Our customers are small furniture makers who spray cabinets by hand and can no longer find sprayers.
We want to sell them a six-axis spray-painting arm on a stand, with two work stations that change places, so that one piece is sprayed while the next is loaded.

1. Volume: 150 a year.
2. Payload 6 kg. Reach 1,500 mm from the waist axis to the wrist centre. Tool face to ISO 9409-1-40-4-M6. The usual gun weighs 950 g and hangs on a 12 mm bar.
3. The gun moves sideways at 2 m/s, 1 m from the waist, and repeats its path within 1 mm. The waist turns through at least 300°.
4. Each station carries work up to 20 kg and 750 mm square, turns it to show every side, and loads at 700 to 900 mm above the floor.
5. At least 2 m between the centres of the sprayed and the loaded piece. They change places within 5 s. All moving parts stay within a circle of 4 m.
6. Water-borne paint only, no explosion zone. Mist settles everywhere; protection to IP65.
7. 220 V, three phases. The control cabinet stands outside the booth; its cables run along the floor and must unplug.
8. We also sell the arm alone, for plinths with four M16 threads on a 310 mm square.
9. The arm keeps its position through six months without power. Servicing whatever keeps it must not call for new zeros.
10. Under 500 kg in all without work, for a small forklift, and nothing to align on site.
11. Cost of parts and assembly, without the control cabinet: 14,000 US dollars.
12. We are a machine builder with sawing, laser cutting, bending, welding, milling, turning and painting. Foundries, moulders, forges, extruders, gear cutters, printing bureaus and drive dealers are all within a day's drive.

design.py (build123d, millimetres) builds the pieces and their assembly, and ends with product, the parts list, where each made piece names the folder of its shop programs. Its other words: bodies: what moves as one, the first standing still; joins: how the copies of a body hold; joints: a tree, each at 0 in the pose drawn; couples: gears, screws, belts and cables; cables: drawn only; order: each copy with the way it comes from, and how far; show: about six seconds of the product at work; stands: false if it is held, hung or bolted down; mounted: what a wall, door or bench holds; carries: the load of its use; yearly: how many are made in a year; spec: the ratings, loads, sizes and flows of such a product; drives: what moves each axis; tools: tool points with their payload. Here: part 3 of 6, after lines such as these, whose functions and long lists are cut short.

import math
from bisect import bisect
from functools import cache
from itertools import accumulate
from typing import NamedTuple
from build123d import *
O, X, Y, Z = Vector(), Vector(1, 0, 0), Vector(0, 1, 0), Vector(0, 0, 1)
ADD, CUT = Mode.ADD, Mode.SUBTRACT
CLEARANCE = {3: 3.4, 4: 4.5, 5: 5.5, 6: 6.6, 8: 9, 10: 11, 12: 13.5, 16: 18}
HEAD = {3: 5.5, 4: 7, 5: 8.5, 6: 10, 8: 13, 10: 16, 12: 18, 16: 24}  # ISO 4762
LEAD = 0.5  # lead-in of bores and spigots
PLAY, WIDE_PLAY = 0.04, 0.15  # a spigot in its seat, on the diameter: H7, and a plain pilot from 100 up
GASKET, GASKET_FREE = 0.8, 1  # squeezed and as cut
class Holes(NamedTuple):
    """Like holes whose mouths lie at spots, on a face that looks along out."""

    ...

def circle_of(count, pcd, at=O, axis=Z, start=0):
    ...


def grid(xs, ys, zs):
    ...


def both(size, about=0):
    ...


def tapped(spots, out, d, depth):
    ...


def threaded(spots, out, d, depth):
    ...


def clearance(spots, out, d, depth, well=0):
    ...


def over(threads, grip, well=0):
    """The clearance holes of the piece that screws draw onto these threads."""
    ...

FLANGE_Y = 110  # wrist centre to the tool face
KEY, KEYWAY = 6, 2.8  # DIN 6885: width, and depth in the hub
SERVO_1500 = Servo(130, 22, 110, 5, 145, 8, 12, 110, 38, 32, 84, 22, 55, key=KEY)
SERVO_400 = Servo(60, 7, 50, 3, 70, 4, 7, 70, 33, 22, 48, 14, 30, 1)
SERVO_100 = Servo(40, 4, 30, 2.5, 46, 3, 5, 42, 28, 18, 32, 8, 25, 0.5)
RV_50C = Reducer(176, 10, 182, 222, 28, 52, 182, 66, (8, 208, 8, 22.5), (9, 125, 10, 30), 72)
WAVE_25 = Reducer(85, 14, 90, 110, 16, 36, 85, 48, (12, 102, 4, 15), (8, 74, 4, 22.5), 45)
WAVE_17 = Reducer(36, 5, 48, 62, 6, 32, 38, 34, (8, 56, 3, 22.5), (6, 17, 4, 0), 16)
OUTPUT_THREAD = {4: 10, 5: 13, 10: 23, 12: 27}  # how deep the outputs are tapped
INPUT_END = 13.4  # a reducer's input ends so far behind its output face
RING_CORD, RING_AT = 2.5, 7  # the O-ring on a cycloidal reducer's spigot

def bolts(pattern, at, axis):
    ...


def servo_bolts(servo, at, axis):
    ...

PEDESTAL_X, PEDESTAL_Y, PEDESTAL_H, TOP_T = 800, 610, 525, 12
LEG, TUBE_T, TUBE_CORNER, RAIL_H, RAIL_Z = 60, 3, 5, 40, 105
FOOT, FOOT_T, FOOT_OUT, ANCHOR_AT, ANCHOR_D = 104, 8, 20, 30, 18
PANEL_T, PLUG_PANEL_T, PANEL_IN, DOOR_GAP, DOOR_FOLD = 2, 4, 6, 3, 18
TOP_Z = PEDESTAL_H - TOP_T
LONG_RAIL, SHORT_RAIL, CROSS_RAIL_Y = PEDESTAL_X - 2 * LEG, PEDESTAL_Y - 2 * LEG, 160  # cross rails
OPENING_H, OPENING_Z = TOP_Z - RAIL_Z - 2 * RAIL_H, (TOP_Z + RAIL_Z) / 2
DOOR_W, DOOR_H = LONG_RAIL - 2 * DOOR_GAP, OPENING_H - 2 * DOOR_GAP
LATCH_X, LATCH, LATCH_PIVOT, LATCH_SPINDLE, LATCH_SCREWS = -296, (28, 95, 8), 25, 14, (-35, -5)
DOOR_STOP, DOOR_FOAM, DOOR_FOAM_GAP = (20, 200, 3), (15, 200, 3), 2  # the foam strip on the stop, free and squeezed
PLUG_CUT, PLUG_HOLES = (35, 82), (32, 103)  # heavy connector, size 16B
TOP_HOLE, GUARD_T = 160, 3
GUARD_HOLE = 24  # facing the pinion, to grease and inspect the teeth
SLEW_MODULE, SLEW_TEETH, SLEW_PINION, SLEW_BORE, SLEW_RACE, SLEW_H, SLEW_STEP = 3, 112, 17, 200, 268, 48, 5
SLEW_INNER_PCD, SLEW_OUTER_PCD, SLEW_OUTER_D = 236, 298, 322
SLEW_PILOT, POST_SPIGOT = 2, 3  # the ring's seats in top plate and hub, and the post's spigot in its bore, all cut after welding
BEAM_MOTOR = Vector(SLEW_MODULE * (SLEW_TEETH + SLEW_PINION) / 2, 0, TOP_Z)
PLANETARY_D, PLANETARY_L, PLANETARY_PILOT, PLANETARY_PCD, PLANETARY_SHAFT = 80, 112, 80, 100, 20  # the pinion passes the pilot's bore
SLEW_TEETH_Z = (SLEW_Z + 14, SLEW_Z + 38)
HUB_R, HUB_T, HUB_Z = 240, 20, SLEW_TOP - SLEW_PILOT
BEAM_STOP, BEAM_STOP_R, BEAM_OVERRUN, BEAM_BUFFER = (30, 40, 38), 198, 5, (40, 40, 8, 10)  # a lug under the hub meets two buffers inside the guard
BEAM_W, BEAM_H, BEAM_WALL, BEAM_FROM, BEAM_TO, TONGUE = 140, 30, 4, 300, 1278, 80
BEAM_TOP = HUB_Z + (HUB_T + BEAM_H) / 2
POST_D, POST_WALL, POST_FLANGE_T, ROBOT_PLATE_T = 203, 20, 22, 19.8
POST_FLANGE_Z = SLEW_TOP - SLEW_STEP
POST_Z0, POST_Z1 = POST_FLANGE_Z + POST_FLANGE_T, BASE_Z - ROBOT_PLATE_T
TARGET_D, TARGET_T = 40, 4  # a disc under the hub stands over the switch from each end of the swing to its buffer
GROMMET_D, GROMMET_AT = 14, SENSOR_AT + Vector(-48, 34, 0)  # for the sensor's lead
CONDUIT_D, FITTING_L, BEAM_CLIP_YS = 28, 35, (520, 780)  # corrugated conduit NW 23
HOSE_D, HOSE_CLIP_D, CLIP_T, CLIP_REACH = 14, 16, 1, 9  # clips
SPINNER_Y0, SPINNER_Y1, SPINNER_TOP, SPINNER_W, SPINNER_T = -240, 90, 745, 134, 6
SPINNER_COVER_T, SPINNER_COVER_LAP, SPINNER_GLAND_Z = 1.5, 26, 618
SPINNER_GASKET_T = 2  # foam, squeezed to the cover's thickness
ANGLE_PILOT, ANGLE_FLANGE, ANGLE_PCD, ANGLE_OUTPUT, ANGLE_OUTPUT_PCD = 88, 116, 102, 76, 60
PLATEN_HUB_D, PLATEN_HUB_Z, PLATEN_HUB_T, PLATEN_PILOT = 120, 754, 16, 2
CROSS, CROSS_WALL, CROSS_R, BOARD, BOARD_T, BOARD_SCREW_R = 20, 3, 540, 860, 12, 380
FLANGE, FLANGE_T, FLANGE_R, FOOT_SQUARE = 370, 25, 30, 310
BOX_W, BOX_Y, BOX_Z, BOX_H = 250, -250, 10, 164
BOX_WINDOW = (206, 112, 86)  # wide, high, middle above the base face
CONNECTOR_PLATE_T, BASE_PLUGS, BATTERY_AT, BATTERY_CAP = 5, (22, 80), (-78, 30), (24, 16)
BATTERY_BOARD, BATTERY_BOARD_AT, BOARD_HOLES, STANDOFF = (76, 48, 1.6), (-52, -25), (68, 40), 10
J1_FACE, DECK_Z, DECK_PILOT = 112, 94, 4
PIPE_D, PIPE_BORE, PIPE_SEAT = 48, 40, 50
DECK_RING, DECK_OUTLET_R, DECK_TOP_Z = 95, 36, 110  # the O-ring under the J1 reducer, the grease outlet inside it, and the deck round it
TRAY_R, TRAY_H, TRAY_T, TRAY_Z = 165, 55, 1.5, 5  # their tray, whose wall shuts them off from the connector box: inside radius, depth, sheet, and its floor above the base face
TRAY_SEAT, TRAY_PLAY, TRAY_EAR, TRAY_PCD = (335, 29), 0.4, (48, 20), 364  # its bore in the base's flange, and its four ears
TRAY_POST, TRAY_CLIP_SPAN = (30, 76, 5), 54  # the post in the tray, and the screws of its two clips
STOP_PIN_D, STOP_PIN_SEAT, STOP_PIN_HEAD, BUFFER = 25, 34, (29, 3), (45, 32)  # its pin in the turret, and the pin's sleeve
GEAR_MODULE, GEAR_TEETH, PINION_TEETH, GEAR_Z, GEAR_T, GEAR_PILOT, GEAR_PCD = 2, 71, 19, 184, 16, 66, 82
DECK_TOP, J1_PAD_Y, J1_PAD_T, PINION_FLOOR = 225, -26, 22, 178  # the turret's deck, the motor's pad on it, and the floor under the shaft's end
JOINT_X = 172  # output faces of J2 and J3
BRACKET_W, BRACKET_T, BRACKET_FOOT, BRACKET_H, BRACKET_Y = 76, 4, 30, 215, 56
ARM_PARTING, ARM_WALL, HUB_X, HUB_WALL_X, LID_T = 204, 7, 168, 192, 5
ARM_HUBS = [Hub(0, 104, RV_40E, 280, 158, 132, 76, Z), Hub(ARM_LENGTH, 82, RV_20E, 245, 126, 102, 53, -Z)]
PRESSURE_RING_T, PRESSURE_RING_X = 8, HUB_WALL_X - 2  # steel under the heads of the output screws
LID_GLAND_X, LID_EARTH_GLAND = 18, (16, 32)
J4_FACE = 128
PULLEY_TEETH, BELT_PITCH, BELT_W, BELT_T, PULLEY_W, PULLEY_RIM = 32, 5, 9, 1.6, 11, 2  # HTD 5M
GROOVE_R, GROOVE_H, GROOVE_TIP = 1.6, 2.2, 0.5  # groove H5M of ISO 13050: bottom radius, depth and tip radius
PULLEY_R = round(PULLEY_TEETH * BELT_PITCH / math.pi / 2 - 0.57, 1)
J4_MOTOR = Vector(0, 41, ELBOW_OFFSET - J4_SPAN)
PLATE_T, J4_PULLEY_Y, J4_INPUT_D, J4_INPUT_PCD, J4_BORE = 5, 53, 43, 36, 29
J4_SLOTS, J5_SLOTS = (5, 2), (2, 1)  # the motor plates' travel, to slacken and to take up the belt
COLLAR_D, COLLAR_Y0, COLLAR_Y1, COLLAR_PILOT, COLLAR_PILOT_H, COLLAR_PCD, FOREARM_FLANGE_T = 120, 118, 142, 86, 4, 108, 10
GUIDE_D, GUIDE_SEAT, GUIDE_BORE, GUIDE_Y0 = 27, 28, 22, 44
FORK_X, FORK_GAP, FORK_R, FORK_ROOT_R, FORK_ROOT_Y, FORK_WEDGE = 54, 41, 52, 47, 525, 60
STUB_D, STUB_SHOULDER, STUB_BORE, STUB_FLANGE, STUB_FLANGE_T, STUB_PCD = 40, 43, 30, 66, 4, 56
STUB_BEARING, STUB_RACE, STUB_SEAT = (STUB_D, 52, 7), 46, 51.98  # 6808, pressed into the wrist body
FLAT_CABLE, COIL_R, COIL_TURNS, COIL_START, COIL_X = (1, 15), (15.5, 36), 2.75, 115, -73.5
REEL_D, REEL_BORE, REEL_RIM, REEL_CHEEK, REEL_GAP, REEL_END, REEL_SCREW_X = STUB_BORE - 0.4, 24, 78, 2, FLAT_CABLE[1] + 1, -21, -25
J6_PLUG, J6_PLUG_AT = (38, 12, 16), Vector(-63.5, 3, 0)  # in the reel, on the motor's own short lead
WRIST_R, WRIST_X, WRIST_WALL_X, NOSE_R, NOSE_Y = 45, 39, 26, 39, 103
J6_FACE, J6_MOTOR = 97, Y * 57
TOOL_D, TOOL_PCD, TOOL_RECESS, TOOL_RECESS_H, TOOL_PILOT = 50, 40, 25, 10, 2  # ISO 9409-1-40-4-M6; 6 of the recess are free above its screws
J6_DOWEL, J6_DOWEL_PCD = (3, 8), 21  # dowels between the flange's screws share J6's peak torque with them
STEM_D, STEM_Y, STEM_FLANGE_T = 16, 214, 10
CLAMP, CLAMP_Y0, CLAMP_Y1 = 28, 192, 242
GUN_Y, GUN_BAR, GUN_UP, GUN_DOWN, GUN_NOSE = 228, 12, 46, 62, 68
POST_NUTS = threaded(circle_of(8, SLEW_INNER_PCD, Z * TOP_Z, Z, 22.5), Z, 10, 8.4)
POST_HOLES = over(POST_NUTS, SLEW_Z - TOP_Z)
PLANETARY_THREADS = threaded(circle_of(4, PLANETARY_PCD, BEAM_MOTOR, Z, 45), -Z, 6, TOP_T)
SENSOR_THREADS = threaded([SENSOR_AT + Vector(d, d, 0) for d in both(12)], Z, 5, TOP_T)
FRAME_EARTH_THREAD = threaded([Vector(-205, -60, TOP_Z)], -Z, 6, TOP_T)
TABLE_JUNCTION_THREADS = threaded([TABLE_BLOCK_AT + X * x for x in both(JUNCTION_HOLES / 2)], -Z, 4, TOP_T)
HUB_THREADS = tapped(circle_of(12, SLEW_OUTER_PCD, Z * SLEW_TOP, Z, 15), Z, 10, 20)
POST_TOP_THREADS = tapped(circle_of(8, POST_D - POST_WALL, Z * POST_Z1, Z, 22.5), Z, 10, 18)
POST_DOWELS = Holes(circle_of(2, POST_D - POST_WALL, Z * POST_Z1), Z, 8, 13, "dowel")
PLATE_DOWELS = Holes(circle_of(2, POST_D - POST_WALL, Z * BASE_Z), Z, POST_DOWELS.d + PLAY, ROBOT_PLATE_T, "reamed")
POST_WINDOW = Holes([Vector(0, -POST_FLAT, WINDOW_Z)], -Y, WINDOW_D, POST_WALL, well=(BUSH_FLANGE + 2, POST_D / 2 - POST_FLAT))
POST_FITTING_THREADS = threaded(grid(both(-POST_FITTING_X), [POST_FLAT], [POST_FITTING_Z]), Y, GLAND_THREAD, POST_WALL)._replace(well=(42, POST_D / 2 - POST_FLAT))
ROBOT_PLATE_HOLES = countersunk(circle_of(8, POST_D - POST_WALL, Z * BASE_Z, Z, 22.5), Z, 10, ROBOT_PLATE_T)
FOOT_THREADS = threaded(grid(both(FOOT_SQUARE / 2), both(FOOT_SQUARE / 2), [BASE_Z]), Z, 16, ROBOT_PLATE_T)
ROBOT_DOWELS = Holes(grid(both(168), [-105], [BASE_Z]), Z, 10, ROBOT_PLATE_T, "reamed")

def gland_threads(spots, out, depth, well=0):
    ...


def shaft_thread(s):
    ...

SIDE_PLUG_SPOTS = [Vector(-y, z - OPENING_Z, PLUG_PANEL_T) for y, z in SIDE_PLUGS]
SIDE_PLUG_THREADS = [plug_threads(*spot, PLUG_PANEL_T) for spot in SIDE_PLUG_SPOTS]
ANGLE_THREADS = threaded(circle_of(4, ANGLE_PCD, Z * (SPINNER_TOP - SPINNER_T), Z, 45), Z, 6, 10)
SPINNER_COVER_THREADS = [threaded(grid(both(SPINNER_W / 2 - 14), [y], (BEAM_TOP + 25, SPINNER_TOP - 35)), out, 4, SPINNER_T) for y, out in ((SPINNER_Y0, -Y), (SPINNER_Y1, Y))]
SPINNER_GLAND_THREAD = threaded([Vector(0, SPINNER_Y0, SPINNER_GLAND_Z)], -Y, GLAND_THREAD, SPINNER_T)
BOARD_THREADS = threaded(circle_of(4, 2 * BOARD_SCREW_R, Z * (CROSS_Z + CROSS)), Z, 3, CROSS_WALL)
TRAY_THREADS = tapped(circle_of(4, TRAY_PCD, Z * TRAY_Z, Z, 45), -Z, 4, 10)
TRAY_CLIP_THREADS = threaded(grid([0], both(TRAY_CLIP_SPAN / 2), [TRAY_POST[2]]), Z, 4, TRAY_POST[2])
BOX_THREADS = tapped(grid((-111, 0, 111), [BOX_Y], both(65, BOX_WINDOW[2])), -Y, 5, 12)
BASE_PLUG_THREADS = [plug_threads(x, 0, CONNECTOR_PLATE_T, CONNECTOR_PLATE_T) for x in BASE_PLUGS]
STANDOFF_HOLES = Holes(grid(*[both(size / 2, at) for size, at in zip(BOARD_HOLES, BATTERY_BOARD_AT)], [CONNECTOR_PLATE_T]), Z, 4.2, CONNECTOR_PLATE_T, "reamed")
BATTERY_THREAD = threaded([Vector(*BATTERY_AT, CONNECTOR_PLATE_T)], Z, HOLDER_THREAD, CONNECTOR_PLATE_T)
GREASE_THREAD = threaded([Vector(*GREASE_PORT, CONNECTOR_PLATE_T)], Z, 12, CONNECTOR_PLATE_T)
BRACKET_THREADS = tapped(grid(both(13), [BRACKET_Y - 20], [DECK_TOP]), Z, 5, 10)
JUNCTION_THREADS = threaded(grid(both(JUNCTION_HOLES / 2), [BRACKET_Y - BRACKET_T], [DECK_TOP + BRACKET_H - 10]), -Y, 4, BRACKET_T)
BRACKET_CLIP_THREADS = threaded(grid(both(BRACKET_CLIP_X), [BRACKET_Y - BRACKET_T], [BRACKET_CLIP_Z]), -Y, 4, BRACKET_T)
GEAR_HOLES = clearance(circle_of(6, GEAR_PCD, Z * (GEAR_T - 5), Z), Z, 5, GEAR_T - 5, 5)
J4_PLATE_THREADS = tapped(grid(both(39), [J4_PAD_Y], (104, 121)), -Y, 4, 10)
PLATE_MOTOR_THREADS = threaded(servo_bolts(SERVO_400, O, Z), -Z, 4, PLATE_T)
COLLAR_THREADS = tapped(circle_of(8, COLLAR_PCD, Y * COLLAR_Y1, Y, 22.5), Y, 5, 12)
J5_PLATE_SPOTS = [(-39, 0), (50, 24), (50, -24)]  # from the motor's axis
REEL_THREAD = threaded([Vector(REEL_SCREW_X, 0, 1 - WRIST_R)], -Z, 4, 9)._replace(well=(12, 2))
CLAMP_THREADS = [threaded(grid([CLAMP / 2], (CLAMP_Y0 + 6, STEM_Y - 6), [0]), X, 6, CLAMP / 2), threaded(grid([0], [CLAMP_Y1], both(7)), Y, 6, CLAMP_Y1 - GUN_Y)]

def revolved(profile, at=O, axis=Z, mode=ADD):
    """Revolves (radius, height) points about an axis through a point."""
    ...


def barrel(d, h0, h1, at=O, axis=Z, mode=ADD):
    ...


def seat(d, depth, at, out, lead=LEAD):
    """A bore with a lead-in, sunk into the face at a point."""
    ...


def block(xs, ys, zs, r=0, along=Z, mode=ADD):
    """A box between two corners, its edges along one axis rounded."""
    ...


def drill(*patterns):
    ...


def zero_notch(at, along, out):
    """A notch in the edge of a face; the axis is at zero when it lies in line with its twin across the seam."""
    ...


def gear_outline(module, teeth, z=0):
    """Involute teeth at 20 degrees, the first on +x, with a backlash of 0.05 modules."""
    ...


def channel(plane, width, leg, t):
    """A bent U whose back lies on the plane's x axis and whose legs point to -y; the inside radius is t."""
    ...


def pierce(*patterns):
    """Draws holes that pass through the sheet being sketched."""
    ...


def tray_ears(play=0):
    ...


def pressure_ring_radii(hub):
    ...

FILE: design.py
def make_cable_reel():
    """Its shank runs in the stub, and the tip of a screw in the wrist body carries it round."""
    face, (length, w, h) = COIL_X - REEL_GAP / 2 - REEL_CHEEK, J6_PLUG
    floor, grip = J6_PLUG_AT.X + length / 2, 0.04
    with BuildPart() as reel:
        revolved(eased([(0, face), (REEL_D / 2, face), (REEL_D / 2, REEL_END, 1), (REEL_BORE / 2, REEL_END), (REEL_BORE / 2, floor + 2), (0, floor + 2)]), O, X)
        for x in both((REEL_GAP + REEL_CHEEK) / 2, COIL_X):
            barrel(REEL_RIM, *both(REEL_CHEEK / 2, x), O, X)
        block((face, floor), both(w / 2 - grip, J6_PLUG_AT.Y), both(h / 2 - grip), mode=CUT)
        block((floor, floor + 2), both(w / 2 - 1, J6_PLUG_AT.Y), both(h / 2 - 1), mode=CUT)  # a ledge stops the plug
        block((face, COIL_X + REEL_GAP / 2), (-6, J6_PLUG_AT.Y + 2), (h / 2 - 1, REEL_RIM), mode=CUT)  # the flat cable slides in here
        block((REEL_END - 9, REEL_END), (-REEL_D, 0), both(5), mode=CUT)  # and the motor's lead here
        barrel(REEL_THREAD.d + 0.2, 0, REEL_D, X * REEL_SCREW_X, -Z, CUT)
    return reel.part


# ================================================================ turned pieces: (radius, height) about their own z
def eased(corners):
    """A profile whose corners carry a third number are chamfered by it."""
    points = []
    for before, (r, h, *size), after in zip([corners[-1], *corners], corners, [*corners[1:], corners[0]]):
        for other in (before, after) if size else [None]:
            way = (Vector(other[0] - r, other[1] - h).normalized() * size[0]) if size else O
            points.append((round(r + way.X, 3), round(h + way.Y, 3)))
    return [p for p, q in zip(points, [*points[1:], points[0]]) if p != q]


PRESS = 0.07  # a tube in its seat, on the diameter
STUB_FLOAT = 0.5  # a bearing finds its own place on its stub or sleeve and is bonded there
PIPE_L, GUIDE_L, COLLAR_H = DECK_TOP - 1 - DECK_Z, COLLAR_Y1 + COLLAR_PILOT_H - GUIDE_Y0, COLLAR_Y1 - COLLAR_Y0
STUB_L, ADAPTER_T, TOOL_H = FORK_X - WRIST_X + STUB_BEARING[2], J6_FACE - WAVE_17.flange_to - J6_MOTOR.Y, FLANGE_Y - J6_FACE
PINION_HUB, PINION_HUB_H, SLEW_HUB, SLEW_HUB_H = 32, 15, 40, 12
PIPE = eased([(PIPE_BORE / 2, -3, 1), (PIPE_SEAT / 2 + 2, -3, LEAD), (PIPE_SEAT / 2 + 2, 0), ((PIPE_SEAT + PRESS) / 2, 0), ((PIPE_SEAT + PRESS) / 2, 18, LEAD), (PIPE_D / 2, 18), (PIPE_D / 2, PIPE_L, 1), (PIPE_BORE / 2, PIPE_L, 1)])
GUIDE = eased([(GUIDE_BORE / 2, -2, 1), (GUIDE_SEAT / 2 + 3, -2, LEAD), (GUIDE_SEAT / 2 + 3, 0), ((GUIDE_SEAT + PRESS) / 2, 0), ((GUIDE_SEAT + PRESS) / 2, 16), (GUIDE_D / 2, 18), (GUIDE_D / 2, GUIDE_L, LEAD), (GUIDE_BORE / 2, GUIDE_L, 1)])
COLLAR = eased([((WAVE_25.output + PLAY) / 2, 0, LEAD), (COLLAR_D / 2, 0, 1), (COLLAR_D / 2, COLLAR_H, LEAD), (COLLAR_PILOT / 2, COLLAR_H), (COLLAR_PILOT / 2, COLLAR_H + COLLAR_PILOT_H, LEAD),
                (GUIDE_SEAT / 2, COLLAR_H + COLLAR_PILOT_H, LEAD), (GUIDE_SEAT / 2, J4_FACE - COLLAR_Y0), ((WAVE_25.output + PLAY) / 2, J4_FACE - COLLAR_Y0)])
STUB = eased([(STUB_BORE / 2, -STUB_FLANGE_T, 1), (STUB_FLANGE / 2, -STUB_FLANGE_T, LEAD), (STUB_FLANGE / 2, 0), (STUB_SHOULDER / 2, 0), (STUB_SHOULDER / 2, FORK_X - WRIST_X - STUB_FLOAT, 0.3),
              ((STUB_D - PLAY) / 2, FORK_X - WRIST_X - STUB_FLOAT), ((STUB_D - PLAY) / 2, STUB_L, LEAD), (STUB_BORE / 2, STUB_L, 1)])
ADAPTER = eased([((SERVO_100.spigot + PLAY) / 2, 0, LEAD), (WAVE_17.flange / 2, 0, LEAD), (WAVE_17.flange / 2, ADAPTER_T, LEAD), ((WAVE_17.spigot + PLAY) / 2, ADAPTER_T, LEAD),
                 ((WAVE_17.spigot + PLAY) / 2, ADAPTER_T - 2.5), ((SERVO_100.spigot + PLAY) / 2, ADAPTER_T - 2.5)])
TOOL_FLANGE = eased([(0, 0), ((WAVE_17.output + PLAY) / 2, 0), ((WAVE_17.output + PLAY) / 2, -TOOL_PILOT, LEAD), (TOOL_D / 2, -TOOL_PILOT, LEAD), (TOOL_D / 2, TOOL_H, 1), (TOOL_RECESS / 2, TOOL_H, LEAD),
                     (TOOL_RECESS / 2, TOOL_H - TOOL_RECESS_H), (0, TOOL_H - TOOL_RECESS_H)])
STEM = eased([(0, -4), ((TOOL_RECESS - PLAY) / 2, -4, LEAD), ((TOOL_RECESS - PLAY) / 2, 0), (TOOL_D / 2 + 2, 0, LEAD), (TOOL_D / 2 + 2, STEM_FLANGE_T, 1), (14, STEM_FLANGE_T), (14, 30), ((STEM_D - PLAY) / 2, 36),
              ((STEM_D - PLAY) / 2, STEM_Y - FLANGE_Y, 1), (0, STEM_Y - FLANGE_Y)])
PLATEN_HUB = eased([(15, PLATEN_PILOT), ((ANGLE_OUTPUT + PLAY) / 2, PLATEN_PILOT), ((ANGLE_OUTPUT + PLAY) / 2, 0, LEAD), (PLATEN_HUB_D / 2, 0, 1), (PLATEN_HUB_D / 2, PLATEN_HUB_T, 1), (15, PLATEN_HUB_T)])
STOP_PIN_OUT = BUFFER[1] + 2
STOP_PIN = eased([(0, -STOP_PIN_SEAT), ((STOP_PIN_D + PRESS) / 2, -STOP_PIN_SEAT, 1), ((STOP_PIN_D + PRESS) / 2, STOP_PIN_OUT), (STOP_PIN_HEAD[0] / 2, STOP_PIN_OUT),
                  (STOP_PIN_HEAD[0] / 2, STOP_PIN_OUT + STOP_PIN_HEAD[1], 1), (0, STOP_PIN_OUT + STOP_PIN_HEAD[1])])


def post_blank(top=POST_Z1):
    return eased([(POST_D / 2 - POST_WALL, POST_Z0, 1), (POST_D / 2, POST_Z0), (POST_D / 2, top), (POST_D / 2 - POST_WALL, top)])


def tip_r(module, teeth):
    return module * (teeth + 2) / 2


def pinion_blank(bore, hub, hub_h, tip, width):
    return eased([(bore / 2, 0, LEAD), (tip, 0), (tip, width), (hub / 2, width), (hub / 2, width + hub_h, LEAD), (bore / 2, width + hub_h, LEAD)])


def centre_gear_blank(bore=GEAR_PILOT + PLAY):
    return eased([(bore / 2, 0, LEAD), (tip_r(GEAR_MODULE, GEAR_TEETH), 0), (tip_r(GEAR_MODULE, GEAR_TEETH), GEAR_T), (bore / 2, GEAR_T, LEAD)])


J1_PINION = (SERVO_1500.shaft, PINION_HUB, PINION_HUB_H, tip_r(GEAR_MODULE, PINION_TEETH), GEAR_T + 1)
BEAM_PINION = (PLANETARY_SHAFT, SLEW_HUB, SLEW_HUB_H, tip_r(SLEW_MODULE, SLEW_PINION), SLEW_TEETH_Z[1] - SLEW_TEETH_Z[0])
PULLEY = eased([(SERVO_400.shaft / 2, -PULLEY_RIM, LEAD), (PULLEY_R + 2.5, -PULLEY_RIM), (PULLEY_R + 2.5, 0), (PULLEY_R, 0), (PULLEY_R, PULLEY_W), (SERVO_400.shaft / 2, PULLEY_W, LEAD)])
HOLLOW_PULLEY = eased([(J4_BORE / 2, -1), ((J4_INPUT_D + PLAY) / 2, -1), ((J4_INPUT_D + PLAY) / 2, -3, LEAD), (PULLEY_R + 2.5, -3), (PULLEY_R + 2.5, 0), (PULLEY_R, 0), (PULLEY_R, PULLEY_W), (J4_BORE / 2, PULLEY_W, LEAD)])

J1_PINION_SCREW = threaded([Vector(-PINION_HUB / 2, 0, GEAR_T + 1 + PINION_HUB_H / 2)], -X, 5, PINION_HUB / 2 - 8)
BEAM_PINION_SCREW = threaded([Vector(SLEW_HUB / 2, 0, BEAM_PINION[4] + SLEW_HUB_H / 2)], X, 5, SLEW_HUB / 2 - 8)
PULLEY_SCREW = threaded([Vector(PULLEY_R, 0, PULLEY_W / 2)], X, 4, PULLEY_R - 4)
HOLLOW_PULLEY_HOLES = clearance(circle_of(4, J4_INPUT_PCD, Z * PULLEY_W, Z, 45), Z, 3, PULLEY_W + 1)
COLLAR_HOLES = clearance(bolts(WAVE_25.output_bolts, Z * (COLLAR_H - 2), Z), Z, 4, COLLAR_Y1 - 2 - J4_FACE, COLLAR_PILOT_H + 2)
COLLAR_OWN_THREADS = tapped(circle_of(8, COLLAR_PCD, Z * COLLAR_H, Z, 22.5), Z, 5, COLLAR_THREADS.depth)
COLLAR_DOWEL = Holes(circle_of(1, COLLAR_PCD, Z * COLLAR_H), Z, 5, 9, "dowel")
COLLAR_MARK, TOOL_MARK = -Y * (COLLAR_D / 2 + 2), Vector(0, -TOOL_D / 2 - 4, TOOL_H)
STUB_HOLES = clearance(circle_of(4, STUB_PCD, -Z * STUB_FLANGE_T, Z, 45), -Z, 4, STUB_FLANGE_T)
ADAPTER_HOLES = clearance(bolts(WAVE_17.case_bolts, Z * ADAPTER_T, Z), Z, 3, ADAPTER_T)
ADAPTER_THREADS = threaded(servo_bolts(SERVO_100, O, Z), -Z, 3, ADAPTER_T)
TOOL_HOLES = clearance(bolts(WAVE_17.output_bolts, Z * (TOOL_H - TOOL_RECESS_H), Z), Z, 4, TOOL_H - TOOL_RECESS_H)
J6_DOWELS = Holes(circle_of(3, J6_DOWEL_PCD, Z * TOOL_HOLES.depth, Z, 30), Z, J6_DOWEL[0], TOOL_HOLES.depth, "reamed")
J6_OUTPUT_DOWELS = Holes([p - Z * J6_DOWELS.depth for p in J6_DOWELS.spots], Z, J6_DOWELS.d + PLAY, J6_DOWEL[1] - J6_DOWELS.depth + 1, "dowel")
TOOL_THREADS = tapped(circle_of(4, TOOL_PCD, Z * TOOL_H, Z, 45), Z, 6, 10)
TOOL_DOWEL = Holes(circle_of(1, TOOL_PCD, Z * TOOL_H, Z), Z, 6, 7, "dowel")
STEM_HOLES = clearance(circle_of(4, TOOL_PCD, Z * STEM_FLANGE_T, Z, 45), Z, 6, STEM_FLANGE_T)
STEM_DOWEL = Holes(circle_of(1, TOOL_PCD, Z * STEM_FLANGE_T, Z), Z, 6.3, STEM_FLANGE_T)
PLATEN_HUB_HOLES = clearance(circle_of(4, ANGLE_OUTPUT_PCD, Z * PLATEN_HUB_T, Z, 45), Z, 6, PLATEN_HUB_T - PLATEN_PILOT)
CLAMP_STEM, CLAMP_BAR = Holes([Y * CLAMP_Y0], -Y, STEM_D, STEM_Y - CLAMP_Y0 + 1, "dowel", point=118), Holes([Vector(0, GUN_Y, CLAMP / 2)], Z, GUN_BAR, CLAMP, "reamed")


def turned(profile, *holes):
    with BuildPart() as piece:
        revolved(profile)
        drill(*holes)
    return piece.part


def make_cable_pipe():
    return turned(PIPE)


def make_cable_guide():
    return turned(GUIDE)


def make_j4_flange():
    with BuildPart() as collar:
        revolved(COLLAR)
        zero_notch(COLLAR_MARK, Y, -Z)
        drill(COLLAR_HOLES, COLLAR_OWN_THREADS, COLLAR_DOWEL)
    return collar.part


def make_j5_stub():
    return turned(STUB, STUB_HOLES)


def make_j6_adapter():
    return turned(ADAPTER, ADAPTER_HOLES, ADAPTER_THREADS)


def make_tool_flange():
    with BuildPart() as flange:
        revolved(TOOL_FLANGE)
        zero_notch(TOOL_MARK, Y, Z)
        drill(TOOL_HOLES, J6_DOWELS, TOOL_THREADS, TOOL_DOWEL)
    return flange.part


def make_gun_stem():
    return turned(STEM, STEM_HOLES, STEM_DOWEL)


def make_platen_hub():
    return turned(PLATEN_HUB, PLATEN_HUB_HOLES)


def make_j1_stop_pin():
    return turned(STOP_PIN)


def make_post():
    return turned(post_blank(), POST_WINDOW, POST_FITTING_THREADS, POST_TOP_THREADS, POST_DOWELS)


def make_gun_clamp():
    with BuildPart() as clamp:
        block(both(CLAMP / 2), (CLAMP_Y0, CLAMP_Y1), both(CLAMP / 2), 3, Y)
        drill(CLAMP_STEM, CLAMP_BAR, *CLAMP_THREADS)
    return clamp.part


def make_centre_gear():
    with BuildPart() as gear:
        extrude(gear_outline(GEAR_MODULE, GEAR_TEETH), amount=GEAR_T)
        seat(GEAR_PILOT + PLAY, GEAR_T, O, -Z)
        seat(GEAR_PILOT + PLAY, 1, Z * GEAR_T, Z)
        drill(GEAR_HOLES)
    return gear.part


def pinion(module, teeth, bore, hub, hub_h, tip, width):
    extrude(gear_outline(module, teeth), amount=width)
    revolved(eased([(0, width), (hub / 2, width), (hub / 2, width + hub_h, LEAD), (0, width + hub_h)]))
    seat(bore, width + hub_h, O, -Z)
    seat(bore, 1, Z * (width + hub_h), Z)
    block((0, bore / 2 + KEYWAY), both(KEY / 2), (0, width + hub_h), mode=CUT)


def make_j1_pinion():
    with BuildPart() as gear:
        pinion(GEAR_MODULE, PINION_TEETH, *J1_PINION)
        drill(J1_PINION_SCREW)
    return gear.part


def make_beam_pinion():
    with BuildPart() as gear:
        pinion(SLEW_MODULE, SLEW_PINION, *BEAM_PINION)
        drill(BEAM_PINION_SCREW)
    return gear.part


def groove_points():
    """Half of the groove on +x: where its tip leaves the rim, where the tip meets the bottom arc, and the bottom."""
    centre, tips, apart = PULLEY_R - GROOVE_H + GROOVE_R, PULLEY_R - GROOVE_TIP, GROOVE_R + GROOVE_TIP
    way = X.rotate(Axis.Z, math.degrees(math.acos((centre**2 + tips**2 - apart**2) / (2 * centre * tips))))
    return way * PULLEY_R, X * centre + (way * tips - X * centre) * (GROOVE_R / apart), X * (centre - GROOVE_R)


def belt_grooves():
    rim, flank, bottom = groove_points()
    far_rim, far_flank = [Vector(p.X, -p.Y) for p in (rim, flank)]
    with BuildSketch(mode=Mode.PRIVATE) as groove:
        with BuildLine():
            RadiusArc(rim, flank, GROOVE_TIP)
            ThreePointArc(flank, bottom, far_flank)
            RadiusArc(far_flank, far_rim, GROOVE_TIP)
            Polyline(far_rim, far_rim + X, rim + X, rim)
        make_face()
    with BuildSketch(mode=Mode.PRIVATE) as grooves:
        with PolarLocations(0, PULLEY_TEETH):
            add(groove.sketch)
    extrude(grooves.sketch, amount=PULLEY_W, dir=Z, mode=CUT)


def make_pulley():
    with BuildPart() as pulley:
        revolved(PULLEY)
        belt_grooves()
        drill(PULLEY_SCREW)
    return pulley.part


def make_hollow_pulley():
    with BuildPart() as pulley:
        revolved(HOLLOW_PULLEY)
        belt_grooves()
        drill(HOLLOW_PULLEY_HOLES)
    return pulley.part


# ================================================================ sawn pieces
def box_tube(w, h, wall, corner, length):
    """Along x about the origin: w along y, h along z."""
    with BuildPart() as tube:
        with BuildSketch(Plane.YZ):
            RectangleRounded(w, h, corner)
            RectangleRounded(w - 2 * wall, h - 2 * wall, corner - wall, mode=CUT)
        extrude(amount=length / 2, both=True)
    return tube.part


LEG_TUBE = (LEG, LEG, TUBE_T, TUBE_CORNER, TOP_Z - FOOT_T)
LONG_RAIL_TUBE, SHORT_RAIL_TUBE = [(LEG, RAIL_H, TUBE_T, TUBE_CORNER, length) for length in (LONG_RAIL, SHORT_RAIL)]
BEAM_TUBE = (BEAM_W, BEAM_H, BEAM_WALL, 6, BEAM_TO - BEAM_FROM)
CROSS_BAR_TUBE, CROSS_ARM_TUBE = [(CROSS, CROSS, CROSS_WALL, 4.5, length) for length in (2 * CROSS_R, CROSS_R - CROSS / 2)]
CROSS_ARM_MIDDLE = (CROSS_R + CROSS / 2) / 2
CROSS_BAR_THREADS, CROSS_ARM_THREADS = [threaded(grid(xs, [0], [CROSS / 2]), Z, BOARD_THREADS.d, CROSS_WALL) for xs in (both(BOARD_SCREW_R), [BOARD_SCREW_R - CROSS_ARM_MIDDLE])]
BEAM_MIDDLE = (BEAM_FROM + BEAM_TO) / 2
BEAM_CLIP_THREADS = threaded(grid([y - BEAM_MIDDLE for y in BEAM_CLIP_YS], [CONDUIT_D / 2 + CLIP_REACH], [BEAM_H / 2]), Z, 4, BEAM_WALL)


def drilled(part, *holes):
    with BuildPart() as piece:
        add(part)
        drill(*holes)
    return piece.part


def make_leg():
    return box_tube(*LEG_TUBE)


def make_long_rail():
    return box_tube(*LONG_RAIL_TUBE)


def make_short_rail():
    return box_tube(*SHORT_RAIL_TUBE)


def make_beam_arm():
    return drilled(box_tube(*BEAM_TUBE), BEAM_CLIP_THREADS)


BEAM_BUFFER_THREAD = tapped([Vector(-BEAM_STOP[0] / 2, 0, (HUB_Z - PEDESTAL_H) / 2)], -X, 8, 14)


def make_beam_lug():
    with BuildPart() as bar:
        Box(*BEAM_STOP, align=(Align.CENTER, Align.CENTER, Align.MIN))
    return bar.part


def make_beam_stop():
    return drilled(make_beam_lug(), BEAM_BUFFER_THREAD)


def make_cross_bar():
    return drilled(box_tube(*CROSS_BAR_TUBE), CROSS_BAR_THREADS)


def make_cross_arm():
    return drilled(box_tube(*CROSS_ARM_TUBE), CROSS_ARM_THREADS)


# ================================================================ laser-cut pieces: a blank on z = 0, then its drilled holes
def plate(blank, t, *holes, z=0):
    with BuildPart() as piece:
        extrude(Plane.XY.offset(z) * blank, amount=t, dir=Z)
        drill(*holes)
    return piece.part


def foot_blank():
    with BuildSketch() as blank:
        RectangleRounded(FOOT, FOOT, 15)
        with Locations((ANCHOR_AT, ANCHOR_AT)):
            Circle(ANCHOR_D / 2, mode=CUT)
    return blank.sketch


def make_foot():
    return plate(foot_blank(), FOOT_T)


def top_plate_blank():
    with BuildSketch() as blank:
        RectangleRounded(PEDESTAL_X, PEDESTAL_Y, 8)
        Circle(TOP_HOLE / 2, mode=CUT)
        with Locations((BEAM_MOTOR.X, 0)):
            Circle(PLANETARY_PILOT / 2 - 2, mode=CUT)
        with Locations((GROMMET_AT.X, GROMMET_AT.Y)):
            Circle(GROMMET_D / 2, mode=CUT)
    return blank.sketch


def make_top_plate():
    with BuildPart() as top:
        add(plate(top_plate_blank(), TOP_T, z=TOP_Z))
        seat(SLEW_RACE + WIDE_PLAY, SLEW_PILOT, Z * PEDESTAL_H, Z)
        seat(PLANETARY_PILOT + PLAY, TOP_T, BEAM_MOTOR + Z * TOP_T, Z, 0)
        drill(POST_HOLES, PLANETARY_THREADS, SENSOR_THREADS, FRAME_EARTH_THREAD, TABLE_JUNCTION_THREADS)
    return top.part


def panel_blank(width, cutouts=()):
    with BuildSketch() as blank:
        Rectangle(width, OPENING_H)
        for spot, size in cutouts:
            with Locations((spot.X, spot.Y)):
                RectangleRounded(*size, 3, mode=CUT)
    return blank.sketch


def make_back_panel():
    return plate(panel_blank(LONG_RAIL), PANEL_T)


def make_right_panel():
    return plate(panel_blank(SHORT_RAIL), PANEL_T)


def left_panel_blank():
    return panel_blank(SHORT_RAIL, [(spot, PLUG_CUT) for spot in SIDE_PLUG_SPOTS])


def make_left_panel():
    return plate(left_panel_blank(), PLUG_PANEL_T, *SIDE_PLUG_THREADS)


def door_stop_blank():
    with BuildSketch() as blank:
        Rectangle(*DOOR_STOP[:2])
    return blank.sketch


def make_door_stop():
    return plate(door_stop_blank(), DOOR_STOP[2])


DOOR_HOLES = [Holes([Vector(LATCH_X, LATCH_PIVOT)], Z, LATCH_SPINDLE + 2, PANEL_T), clearance(grid([LATCH_X], LATCH_SCREWS, [0]), Z, 4, PANEL_T)]


def make_door():
    """Its face lies on z = 0, and its folds point to -z."""
    with BuildPart() as door:
        extrude(channel(Plane.YZ, DOOR_H, DOOR_FOLD, PANEL_T), amount=DOOR_W / 2, both=True)
        drill(*DOOR_HOLES)
    return door.part


GUARD_H = HUB_Z - PEDESTAL_H - 4  # no finger passes the gap under the hub


def make_gear_guard():
    with BuildPart() as guard:
        revolved([(HUB_R - GUARD_T, 0), (HUB_R, 0), (HUB_R, GUARD_H), (HUB_R - GUARD_T, GUARD_H)])
        barrel(GUARD_HOLE, HUB_R - 3 * GUARD_T, HUB_R, Z * GUARD_H / 2, X, CUT)
    return guard.part


HUB_HOLES = over(HUB_THREADS, HUB_T - SLEW_PILOT)

HUB_LIFTING_THREADS = threaded(circle_of(4, 420, Z * (HUB_Z + HUB_T), Z, 45), Z, 10, HUB_T)  # for eye bolts, and to screw the beam down to be milled; plugged flush


def hub_blank():
    blend = Vector(HUB_R, 0).rotate(Axis.Z, 50)
    with BuildSketch() as blank:
        Circle(HUB_R)
        for side in (1, -1):
            Polygon(*[(x * side, y * side) for x, y in ((blend.X, blend.Y), (BEAM_W / 2 + 4, BEAM_FROM - 22), (BEAM_W / 2, BEAM_FROM), (-BEAM_W / 2, BEAM_FROM), (-BEAM_W / 2 - 4, BEAM_FROM - 22), (-blend.X, blend.Y))], align=None)
        RectangleRounded(BEAM_W - 2 * BEAM_WALL - 2, 2 * (BEAM_FROM + TONGUE), 6)
        Circle(SLEW_RACE / 2 + 2, mode=CUT)
    return blank.sketch


def make_beam_hub():
    with BuildPart() as hub:
        add(plate(hub_blank(), HUB_T, z=HUB_Z))
        seat(SLEW_OUTER_D + WIDE_PLAY, SLEW_PILOT, Z * HUB_Z, -Z)
        drill(HUB_HOLES, HUB_LIFTING_THREADS)
    return hub.part


def sensor_target_blank():
    with BuildSketch() as blank:
        Circle(TARGET_D / 2)
    return blank.sketch


def make_sensor_target():
    return plate(sensor_target_blank(), TARGET_T)


POST_FLANGE_HOLES = over(POST_NUTS, POST_Z0 - TOP_Z)._replace(depth=POST_FLANGE_T)


def post_flange_blank():
    with BuildSketch() as blank:
        Circle(SLEW_RACE / 2 - 1)
        Circle(POST_D / 2 - POST_WALL, mode=CUT)
    return blank.sketch


def make_post_flange():
    with BuildPart() as flange:
        add(plate(post_flange_blank(), POST_FLANGE_T, POST_FLANGE_HOLES, z=POST_FLANGE_Z))
        revolved(eased([(POST_D / 2 - POST_WALL, 0), ((SLEW_BORE - WIDE_PLAY) / 2, 0), ((SLEW_BORE - WIDE_PLAY) / 2, POST_SPIGOT, LEAD), (POST_D / 2 - POST_WALL, POST_SPIGOT)]), Z * POST_FLANGE_Z, -Z)
    return flange.part


def robot_plate_blank():
    with BuildSketch() as blank:
        RectangleRounded(FLANGE + 6, FLANGE + 6, FLANGE_R)
    return blank.sketch


def make_robot_plate():
    return plate(robot_plate_blank(), ROBOT_PLATE_T, ROBOT_PLATE_HOLES, PLATE_DOWELS, FOOT_THREADS, ROBOT_DOWELS, z=POST_Z1)


ANGLE_HOLES = over(ANGLE_THREADS, SPINNER_T)


def make_spinner_frame():
    with BuildPart() as frame:
        extrude(channel(Plane(Vector(0, (SPINNER_Y0 + SPINNER_Y1) / 2, SPINNER_TOP), x_dir=Y, z_dir=X), SPINNER_Y1 - SPINNER_Y0, SPINNER_TOP - BEAM_TOP, SPINNER_T), amount=SPINNER_W / 2, both=True)
        barrel(ANGLE_PILOT + 0.3, SPINNER_TOP - SPINNER_T, SPINNER_TOP, mode=CUT)
        drill(ANGLE_HOLES, SPINNER_GLAND_THREAD, *SPINNER_COVER_THREADS)
    return frame.part


SPINNER_COVER_W, SPINNER_COVER_H = SPINNER_Y1 - SPINNER_Y0 + 2 * SPINNER_COVER_T, SPINNER_TOP - BEAM_TOP - 1
SPINNER_COVER_X = SPINNER_W / 2 + 2 * SPINNER_COVER_T
SPINNER_COVER_HOLES = [clearance(grid([SPINNER_COVER_THREADS[0].spots[-1].X], [side * SPINNER_COVER_W / 2], [p.Z for p in SPINNER_COVER_THREADS[0].spots[:2]]), Y * side, 4, SPINNER_COVER_T) for side in (-1, 1)]


def make_spinner_cover():
    with BuildPart() as cover:
        extrude(channel(Plane(Vector(SPINNER_COVER_X, 0, SPINNER_TOP), x_dir=-Y, z_dir=Z), SPINNER_COVER_W, SPINNER_COVER_LAP, SPINNER_COVER_T), amount=-SPINNER_COVER_H)
        drill(*SPINNER_COVER_HOLES)
    return cover.part


def spinner_gasket_blank():
    """It follows the frame's edge under the roof and down both ends; the foot of the box stays open to drain."""
    return channel(Plane.XY, SPINNER_Y1 - SPINNER_Y0 - 2 * SPINNER_COVER_T, SPINNER_COVER_H, SPINNER_T)


def make_spinner_gasket():
    return plate(spinner_gasket_blank(), SPINNER_GASKET_T)


def board_blank():
    with BuildSketch() as blank:
        RectangleRounded(BOARD, BOARD, 5)
        pierce(over(BOARD_THREADS, BOARD_T))
    return blank.sketch


def make_platen_board():
    return plate(board_blank(), BOARD_T)


CONNECTOR_PLATE = (BOX_W - 6, BOX_H - BOX_Z - 8)
CONNECTOR_PLATE_HOLES = clearance([Vector(p.X, p.Z - BOX_WINDOW[2], CONNECTOR_PLATE_T) for p in BOX_THREADS.spots], Z, 5, CONNECTOR_PLATE_T)


def connector_plate_blank(window=False):
    with BuildSketch() as blank:
        RectangleRounded(*CONNECTOR_PLATE, 4)
        pierce(CONNECTOR_PLATE_HOLES)
        if window:
            RectangleRounded(BOX_WINDOW[0], BOX_WINDOW[1] + 2, 12, mode=CUT)
        else:
            with Locations(*[(x, 0) for x in BASE_PLUGS]):
                RectangleRounded(*PLUG_CUT, 3, mode=CUT)
    return blank.sketch


def make_connector_plate():
    return plate(connector_plate_blank(), CONNECTOR_PLATE_T, *BASE_PLUG_THREADS, STANDOFF_HOLES, BATTERY_THREAD, GREASE_THREAD)


def make_connector_gasket():
    return plate(connector_plate_blank(window=True), GASKET_FREE)


LID_GLAND_THREADS = [gland_threads([Vector(*p, LID_T) for p in spots], Z, LID_T) for spots in ([(-LID_GLAND_X, 0), (LID_GLAND_X, 0), LID_EARTH_GLAND], [(LID_GLAND_X, 0), (-LID_GLAND_X, 0)])]
LID_CLIP_THREAD = threaded(circle_of(1, 60, Z * LID_T, Z, -60), Z, 4, LID_T)
LID_HOLES = [clearance(circle_of(6, (hub.lid_d + hub.opening) / 2, Z * LID_T, start=30), Z, 5, LID_T) for hub in ARM_HUBS]


def lid_blank(hub):
    with BuildSketch() as blank:
        Circle(hub.lid_d / 2)
    return blank.sketch


def make_shoulder_lid():
    return plate(lid_blank(ARM_HUBS[0]), LID_T, LID_HOLES[0], *LID_GLAND_THREADS[0], LID_CLIP_THREAD)


def make_elbow_lid():
    return plate(lid_blank(ARM_HUBS[1]), LID_T, LID_HOLES[1], *LID_GLAND_THREADS[1], LID_CLIP_THREAD)


def lid_gasket_blank(hub):
    with BuildSketch() as blank:
        Circle(hub.lid_d / 2)
        Circle(hub.opening / 2, mode=CUT)
        pierce(LID_HOLES[ARM_HUBS.index(hub)])
    return blank.sketch


def make_shoulder_lid_gasket():
    return plate(lid_gasket_blank(ARM_HUBS[0]), GASKET_FREE)


def make_elbow_lid_gasket():
    return plate(lid_gasket_blank(ARM_HUBS[1]), GASKET_FREE)


def pressure_ring_blank(hub):
    inner, outer = pressure_ring_radii(hub)
    with BuildSketch() as blank:
        Circle(outer)
        Circle(inner, mode=CUT)
    return blank.sketch


def pressure_ring_holes(hub):
    return clearance(bolts(hub.reducer.output_bolts, Z * PRESSURE_RING_T, Z), Z, hub.reducer.output_bolts[2], PRESSURE_RING_T)


def make_j2_pressure_ring():
    return plate(pressure_ring_blank(ARM_HUBS[0]), PRESSURE_RING_T, pressure_ring_holes(ARM_HUBS[0]))


def make_j3_pressure_ring():
    return plate(pressure_ring_blank(ARM_HUBS[1]), PRESSURE_RING_T, pressure_ring_holes(ARM_HUBS[1]))


def motor_plate_blank(corners, screws, slack, take_up):
    """About the motor's axis; the belt runs toward +y, and the slots let it be slackened and tensioned."""
    with BuildSketch() as blank:
        Polygon(*corners, *[(-x, y) for x, y in corners[::-1]], align=None)
        fillet(blank.vertices(), 3)
        Circle(SERVO_400.spigot / 2 + 0.15, mode=CUT)
        with Locations(*[(x, y + (take_up - slack) / 2) for x, y in screws]):
            SlotCenterToCenter(slack + take_up, CLEARANCE[4], rotation=90, mode=CUT)
    return blank.sketch


def j4_plate_blank():
    """Both spans of the belt are seen and reached between its two ears."""
    return motor_plate_blank([(31, -31), (31, 14.5), (45, 14.5), (45, 51.5), (31, 51.5), (31, 31)], [(p.X, p.Z - J4_MOTOR.Z) for p in J4_PLATE_THREADS.spots], *J4_SLOTS)


def j5_plate_blank():
    return motor_plate_blank([(8, -46.5), (30, -31), (30, 58)], [(z, y) for y, z in J5_PLATE_SPOTS], *J5_SLOTS)


def make_j4_motor_plate():
    return plate(j4_plate_blank(), PLATE_T, PLATE_MOTOR_THREADS)


def make_j5_motor_plate():
    return plate(j5_plate_blank(), PLATE_T, PLATE_MOTOR_THREADS)


def tray_floor_blank():
    with BuildSketch() as blank:
        Circle((TRAY_SEAT[0] - TRAY_PLAY) / 2)
        add(tray_ears())
        pierce(over(TRAY_THREADS, TRAY_T))
    return blank.sketch


def make_harness_tray_floor():
    return plate(tray_floor_blank(), TRAY_T)


def make_harness_tray_wall():
    return turned([(TRAY_R, 0), (TRAY_R + TRAY_T, 0), (TRAY_R + TRAY_T, TRAY_H), (TRAY_R, TRAY_H)])


def tray_post_blank():
    with BuildSketch() as blank:
        RectangleRounded(*TRAY_POST[:2], 2)
    return blank.sketch


def make_harness_tray_post():
    return plate(tray_post_blank(), TRAY_POST[2], TRAY_CLIP_THREADS)


BRACKET_HOLES = over(BRACKET_THREADS, BRACKET_T)


def make_harness_bracket():
    y0, y1, z0, t = BRACKET_Y - BRACKET_FOOT, BRACKET_Y, DECK_TOP, BRACKET_T
    with BuildPart() as bracket:
        with BuildSketch(Plane.YZ) as side:
            Polygon((y0, z0), (y1, z0), (y1, z0 + BRACKET_H), (y1 - t, z0 + BRACKET_H), (y1 - t, z0 + t), (y0, z0 + t), align=None)
            for corner, r in (((y1, z0), 2 * t), ((y1 - t, z0 + t), t)):
                fillet(side.vertices().sort_by_distance(corner)[0], r)
        extrude(amount=BRACKET_W / 2, both=True)
        drill(BRACKET_HOLES, JUNCTION_THREADS, BRACKET_CLIP_THREADS)
    return bracket.part


def make_battery_board():
    with BuildPart() as board:
        with BuildSketch():
            Rectangle(*BATTERY_BOARD[:2])
            with GridLocations(*BOARD_HOLES, 2, 2):
                Circle(1.6, mode=CUT)
        extrude(amount=BATTERY_BOARD[2])
    return board.part


# ================================================================ bought parts
@cache
def make_screw(standard, d, length):
    with BuildPart() as screw:
        r, tip = d / 2, 1 if standard == "ISO10642" and d > 8 else min(0.12 * d, 0.6)
        shank = [(0, -length), (r - tip, -length), (r, tip - length)]
        top, head = {"ISO4762": (d, [(r, 0), (HEAD[d] / 2, 0), (HEAD[d] / 2, 0.9 * d), (HEAD[d] / 2 - 0.1 * d, d)]),
                     "ISO7380": (0.55 * d, [(r, 0), (0.95 * d, 0), (0.95 * d, 0.08 * d), (0.86 * d, 0.22 * d), (0.4 * d, 0.55 * d)]),
                     "ISO10642": (0, [(r, -0.62 * d), (1.12 * d, 0)]), "ISO4026": (0, [(r, 0)]), "ISO4017": (0, [(r, 0)])}[standard]
        revolved([*shank, *head, (0, top)])
        with BuildSketch(Plane.XY.offset(top)):
            RegularPolygon({"ISO4762": 0.4, "ISO4026": 0.25, "ISO4017": HEAD[d] / d / 2}.get(standard, 0.3) * d, 6, major_radius=False)
        if standard == "ISO4017":
            extrude(amount=0.7 * d)
        else:
            extrude(amount=-0.45 * d, mode=CUT)
    return screw.part


def make_nut(d):
    with BuildPart() as nut:
        with BuildSketch():
            RegularPolygon(HEAD[d] / 2, 6, major_radius=False)
            Circle(d / 2, mode=CUT)
        extrude(amount=POST_NUTS.depth)
    return nut.part


def make_ring(bore, outside, width):
    return turned([(bore / 2, 0), (outside / 2, 0), (outside / 2, width), (bore / 2, width)])


def make_dowel(d, length):
    return turned(eased([(0, 0), (d / 2, 0, d / 10), (d / 2, length, d / 10), (0, length)]))


def make_o_ring(bore, cord=RING_CORD):
    with BuildPart() as ring:
        Torus((bore + cord) / 2, cord / 2)
    return ring.part


def make_shaft_seal(bore, outside, width):
    """As moulded: its lip is tight on the shaft, and its rim in the bore."""
    lip, rim = bore / 2 - 0.3, outside / 2 + 0.12
    return turned([(lip, 1), (lip + 1.8, 1), (lip + 1.8, width - 1.5), (rim - 1.5, width - 1.5), (rim - 1.5, 0), (rim, 0), (rim, width), (lip + 1.1, width), (lip, 2.5)])


def parallel_key(d, z0, z1):
    block((0, d / 2 + KEYWAY - 0.3), both(KEY / 2 - 0.01), (z0, z1))


@cache
def make_stator(s):
    with BuildPart() as stator:
        block(both(s.side / 2), both(s.side / 2), (-s.stator, 0), s.corner)
        with BuildSketch(Plane.XY.offset(-s.flange)):
            with PolarLocations(s.pcd / 2 + 10, 4, 45):
                SlotCenterToCenter(20, HEAD[s.screw] + 1.5)
        extrude(amount=-s.stator, mode=CUT)
        revolved(eased([(0, 0), (s.spigot / 2, 0), (s.spigot / 2, s.spigot_h, LEAD), (0, s.spigot_h)]))
        barrel(s.shaft + 0.1, -s.stator, s.spigot_h, mode=CUT)
        barrel(s.side / 2 + 1, 7 - s.stator, -s.flange - 1, mode=CUT)
        drill(clearance(servo_bolts(s, -Z * s.flange, Z), -Z, s.screw, s.flange))
    return stator.part


@cache
def make_rotor(s):
    with BuildPart() as rotor:
        revolved(eased([(0, -s.stator - s.brake + 2), (s.shaft / 2, -s.stator - s.brake + 2), (s.shaft / 2, 8 - s.stator), (s.side / 4, 8 - s.stator), (s.side / 4, -s.flange - 2), (s.shaft / 2, -s.flange - 2),
                        (s.shaft / 2, s.shaft_l, LEAD), (0, s.shaft_l)]))
        if s.key:
            parallel_key(s.shaft, s.spigot_h + 6, s.shaft_l - 3)
            drill(shaft_thread(s))
        else:
            block((s.shaft / 2 - s.flat, s.shaft), both(s.shaft), (s.spigot_h + 2, s.shaft_l), mode=CUT)
    return rotor.part


@cache
def make_brake(s):
    r, z0, z1 = min(s.side / 2 - 1, (s.pcd - HEAD[s.screw] - 1.5) / 2), -s.stator - s.brake, -s.stator
    return turned(eased([(0, z0), (r, z0, 2), (r, z1), (s.shaft / 2 + 1, z1), (s.shaft / 2 + 1, z0 + 1), (0, z0 + 1)]))


def plug_z(s):
    return -s.stator - s.brake - s.encoder / 2


OUTLET_H = 8


@cache
def make_encoder(s, flying=False):
    """The encoder's cap. On its +y side are the keyed sockets for power, brake and signals, or the outlet of a flying lead, which points to +z."""
    z1 = -s.stator - s.brake
    with BuildPart() as cap:
        revolved(eased([(0, z1 - s.encoder), (s.encoder_d / 2, z1 - s.encoder, 3), (s.encoder_d / 2, z1), (0, z1)]))
        if flying:
            block(both(4.5), (0, s.side / 2 - 1.5 + OUTLET_H), both(4, plug_z(s)), 2, Y)
        else:
            block(both(s.side / 6), (0, s.side / 2 - 1), both(s.encoder / 2 - 3, plug_z(s)), 2, Y)
    return cap.part


def output_threads(r):
    return tapped(bolts(r.output_bolts, O, Z), Z, r.output_bolts[2], OUTPUT_THREAD[r.output_bolts[2]])


def ring_groove(r):
    """The O-ring's bore and its height on the reducer."""
    return r.spigot - 4, -r.flange_to - RING_AT


@cache
def make_reducer_case(r, groove=False):
    race = r.output / 2 + 0.05
    with BuildPart() as case:
        revolved(eased([(race, -r.output_h - 0.5), (r.nose / 2, -r.output_h - 0.5, 0.3), (r.nose / 2, -r.flange_from), (r.flange / 2, -r.flange_from, 0.2), (r.flange / 2, -r.flange_to, LEAD), (r.spigot / 2, -r.flange_to),
                        (r.spigot / 2, -r.length, LEAD), (r.core / 2 + 0.5, -r.length), (r.core / 2 + 0.5, 3 - r.length), (min(race, r.spigot / 2 - 5), 3 - r.length), (min(race, r.spigot / 2 - 5), 1 - r.flange_to), (race, 2 - r.flange_to)]))
        if groove:
            bore, z = ring_groove(r)
            revolved([(bore / 2, z - 1.7), (r.flange, z - 1.7), (r.flange, z + 1.7), (bore / 2, z + 1.7)], mode=CUT)
        drill(clearance(bolts(r.case_bolts, -Z * r.flange_from, Z), Z, r.case_bolts[2], r.flange_to - r.flange_from))
    return case.part


@cache
def make_reducer_output(r, hollow=False):
    """A cycloidal carrier is open to its output face, so that grease passes through it."""
    back, neck, core = 3.5 - r.length, min(r.output / 2, r.spigot / 2 - 5.5), r.core / 2 + 0.5
    centre = [(core, -6), (core - 8.5, -6), (core - 8.5, 0)] if hollow else [(core, 0)] if r.dowel else [(core, -13), (0, -13), (0, 0)]
    holes = [Holes([Y * r.output_bolts[1] / 2], Z, r.dowel + PLAY, 1.2 * r.dowel + 1, "dowel")] if r.dowel else [Holes([-X * DECK_OUTLET_R], Z, 8, 12, "blind")] if r is RV_50C else []
    if r is WAVE_17:
        holes.append(J6_OUTPUT_DOWELS)
    return turned(eased([(r.output / 2, 0, LEAD), (r.output / 2, 2.5 - r.flange_to), (neck, 1.5 - r.flange_to), (neck, back), (core, back), *centre]), output_threads(r), *holes)


def hub_r(s):
    return s.shaft / 2 + (5 if s.shaft > 8 else 4)


def hub_screw(s):
    """A hub's set screw, from the motor's face: it bears on the shaft's flat, or opposite its key."""
    out = -X if s.key else X
    return threaded([out * hub_r(s) + Z * (s.shaft_l - s.shaft / 2)], out, 5 if s.shaft > 8 else 3, hub_r(s) - s.shaft / 3)


def make_input_gear(s, tip, reach):
    """A gearbox's input pinion on its motor's shaft; it is tip across and ends reach from the motor's face."""
    z0, z1 = s.spigot_h + 3, s.shaft_l + 1
    with BuildPart() as gear:
        revolved(eased([(0, z1), (s.shaft / 2, z1), (s.shaft / 2, z0, LEAD), (hub_r(s), z0), (hub_r(s), z1 + 3), (tip / 2, z1 + 5), (tip / 2, reach, LEAD), (0, reach)]))
        if s.key:
            block((0, s.shaft / 2 + KEYWAY), both(s.key / 2), (z0, z1), mode=CUT)
        drill(hub_screw(s))
    return gear.part


def draw_grip(s, motor):
    """From the end of the motor's shaft to the end of the input gear of J2 or J3."""
    return JOINT_X - INPUT_END - motor.X - s.shaft_l


def make_reducer_input(r, s, motor):
    """A keyed input gear, which a screw through its middle draws onto the end of the motor's shaft."""
    z0, end = s.spigot_h + 3, s.shaft_l + draw_grip(s, motor)
    with BuildPart() as gear:
        revolved(eased([(0, s.shaft_l), (s.shaft / 2, s.shaft_l), (s.shaft / 2, z0, LEAD), (r.core / 2, z0), (r.core / 2, end, LEAD), (0, end)]))
        block((0, s.shaft / 2 + KEYWAY), both(s.key / 2), (z0, s.shaft_l), mode=CUT)
        drill(over(shaft_thread(s), draw_grip(s, motor)))
    return gear.part
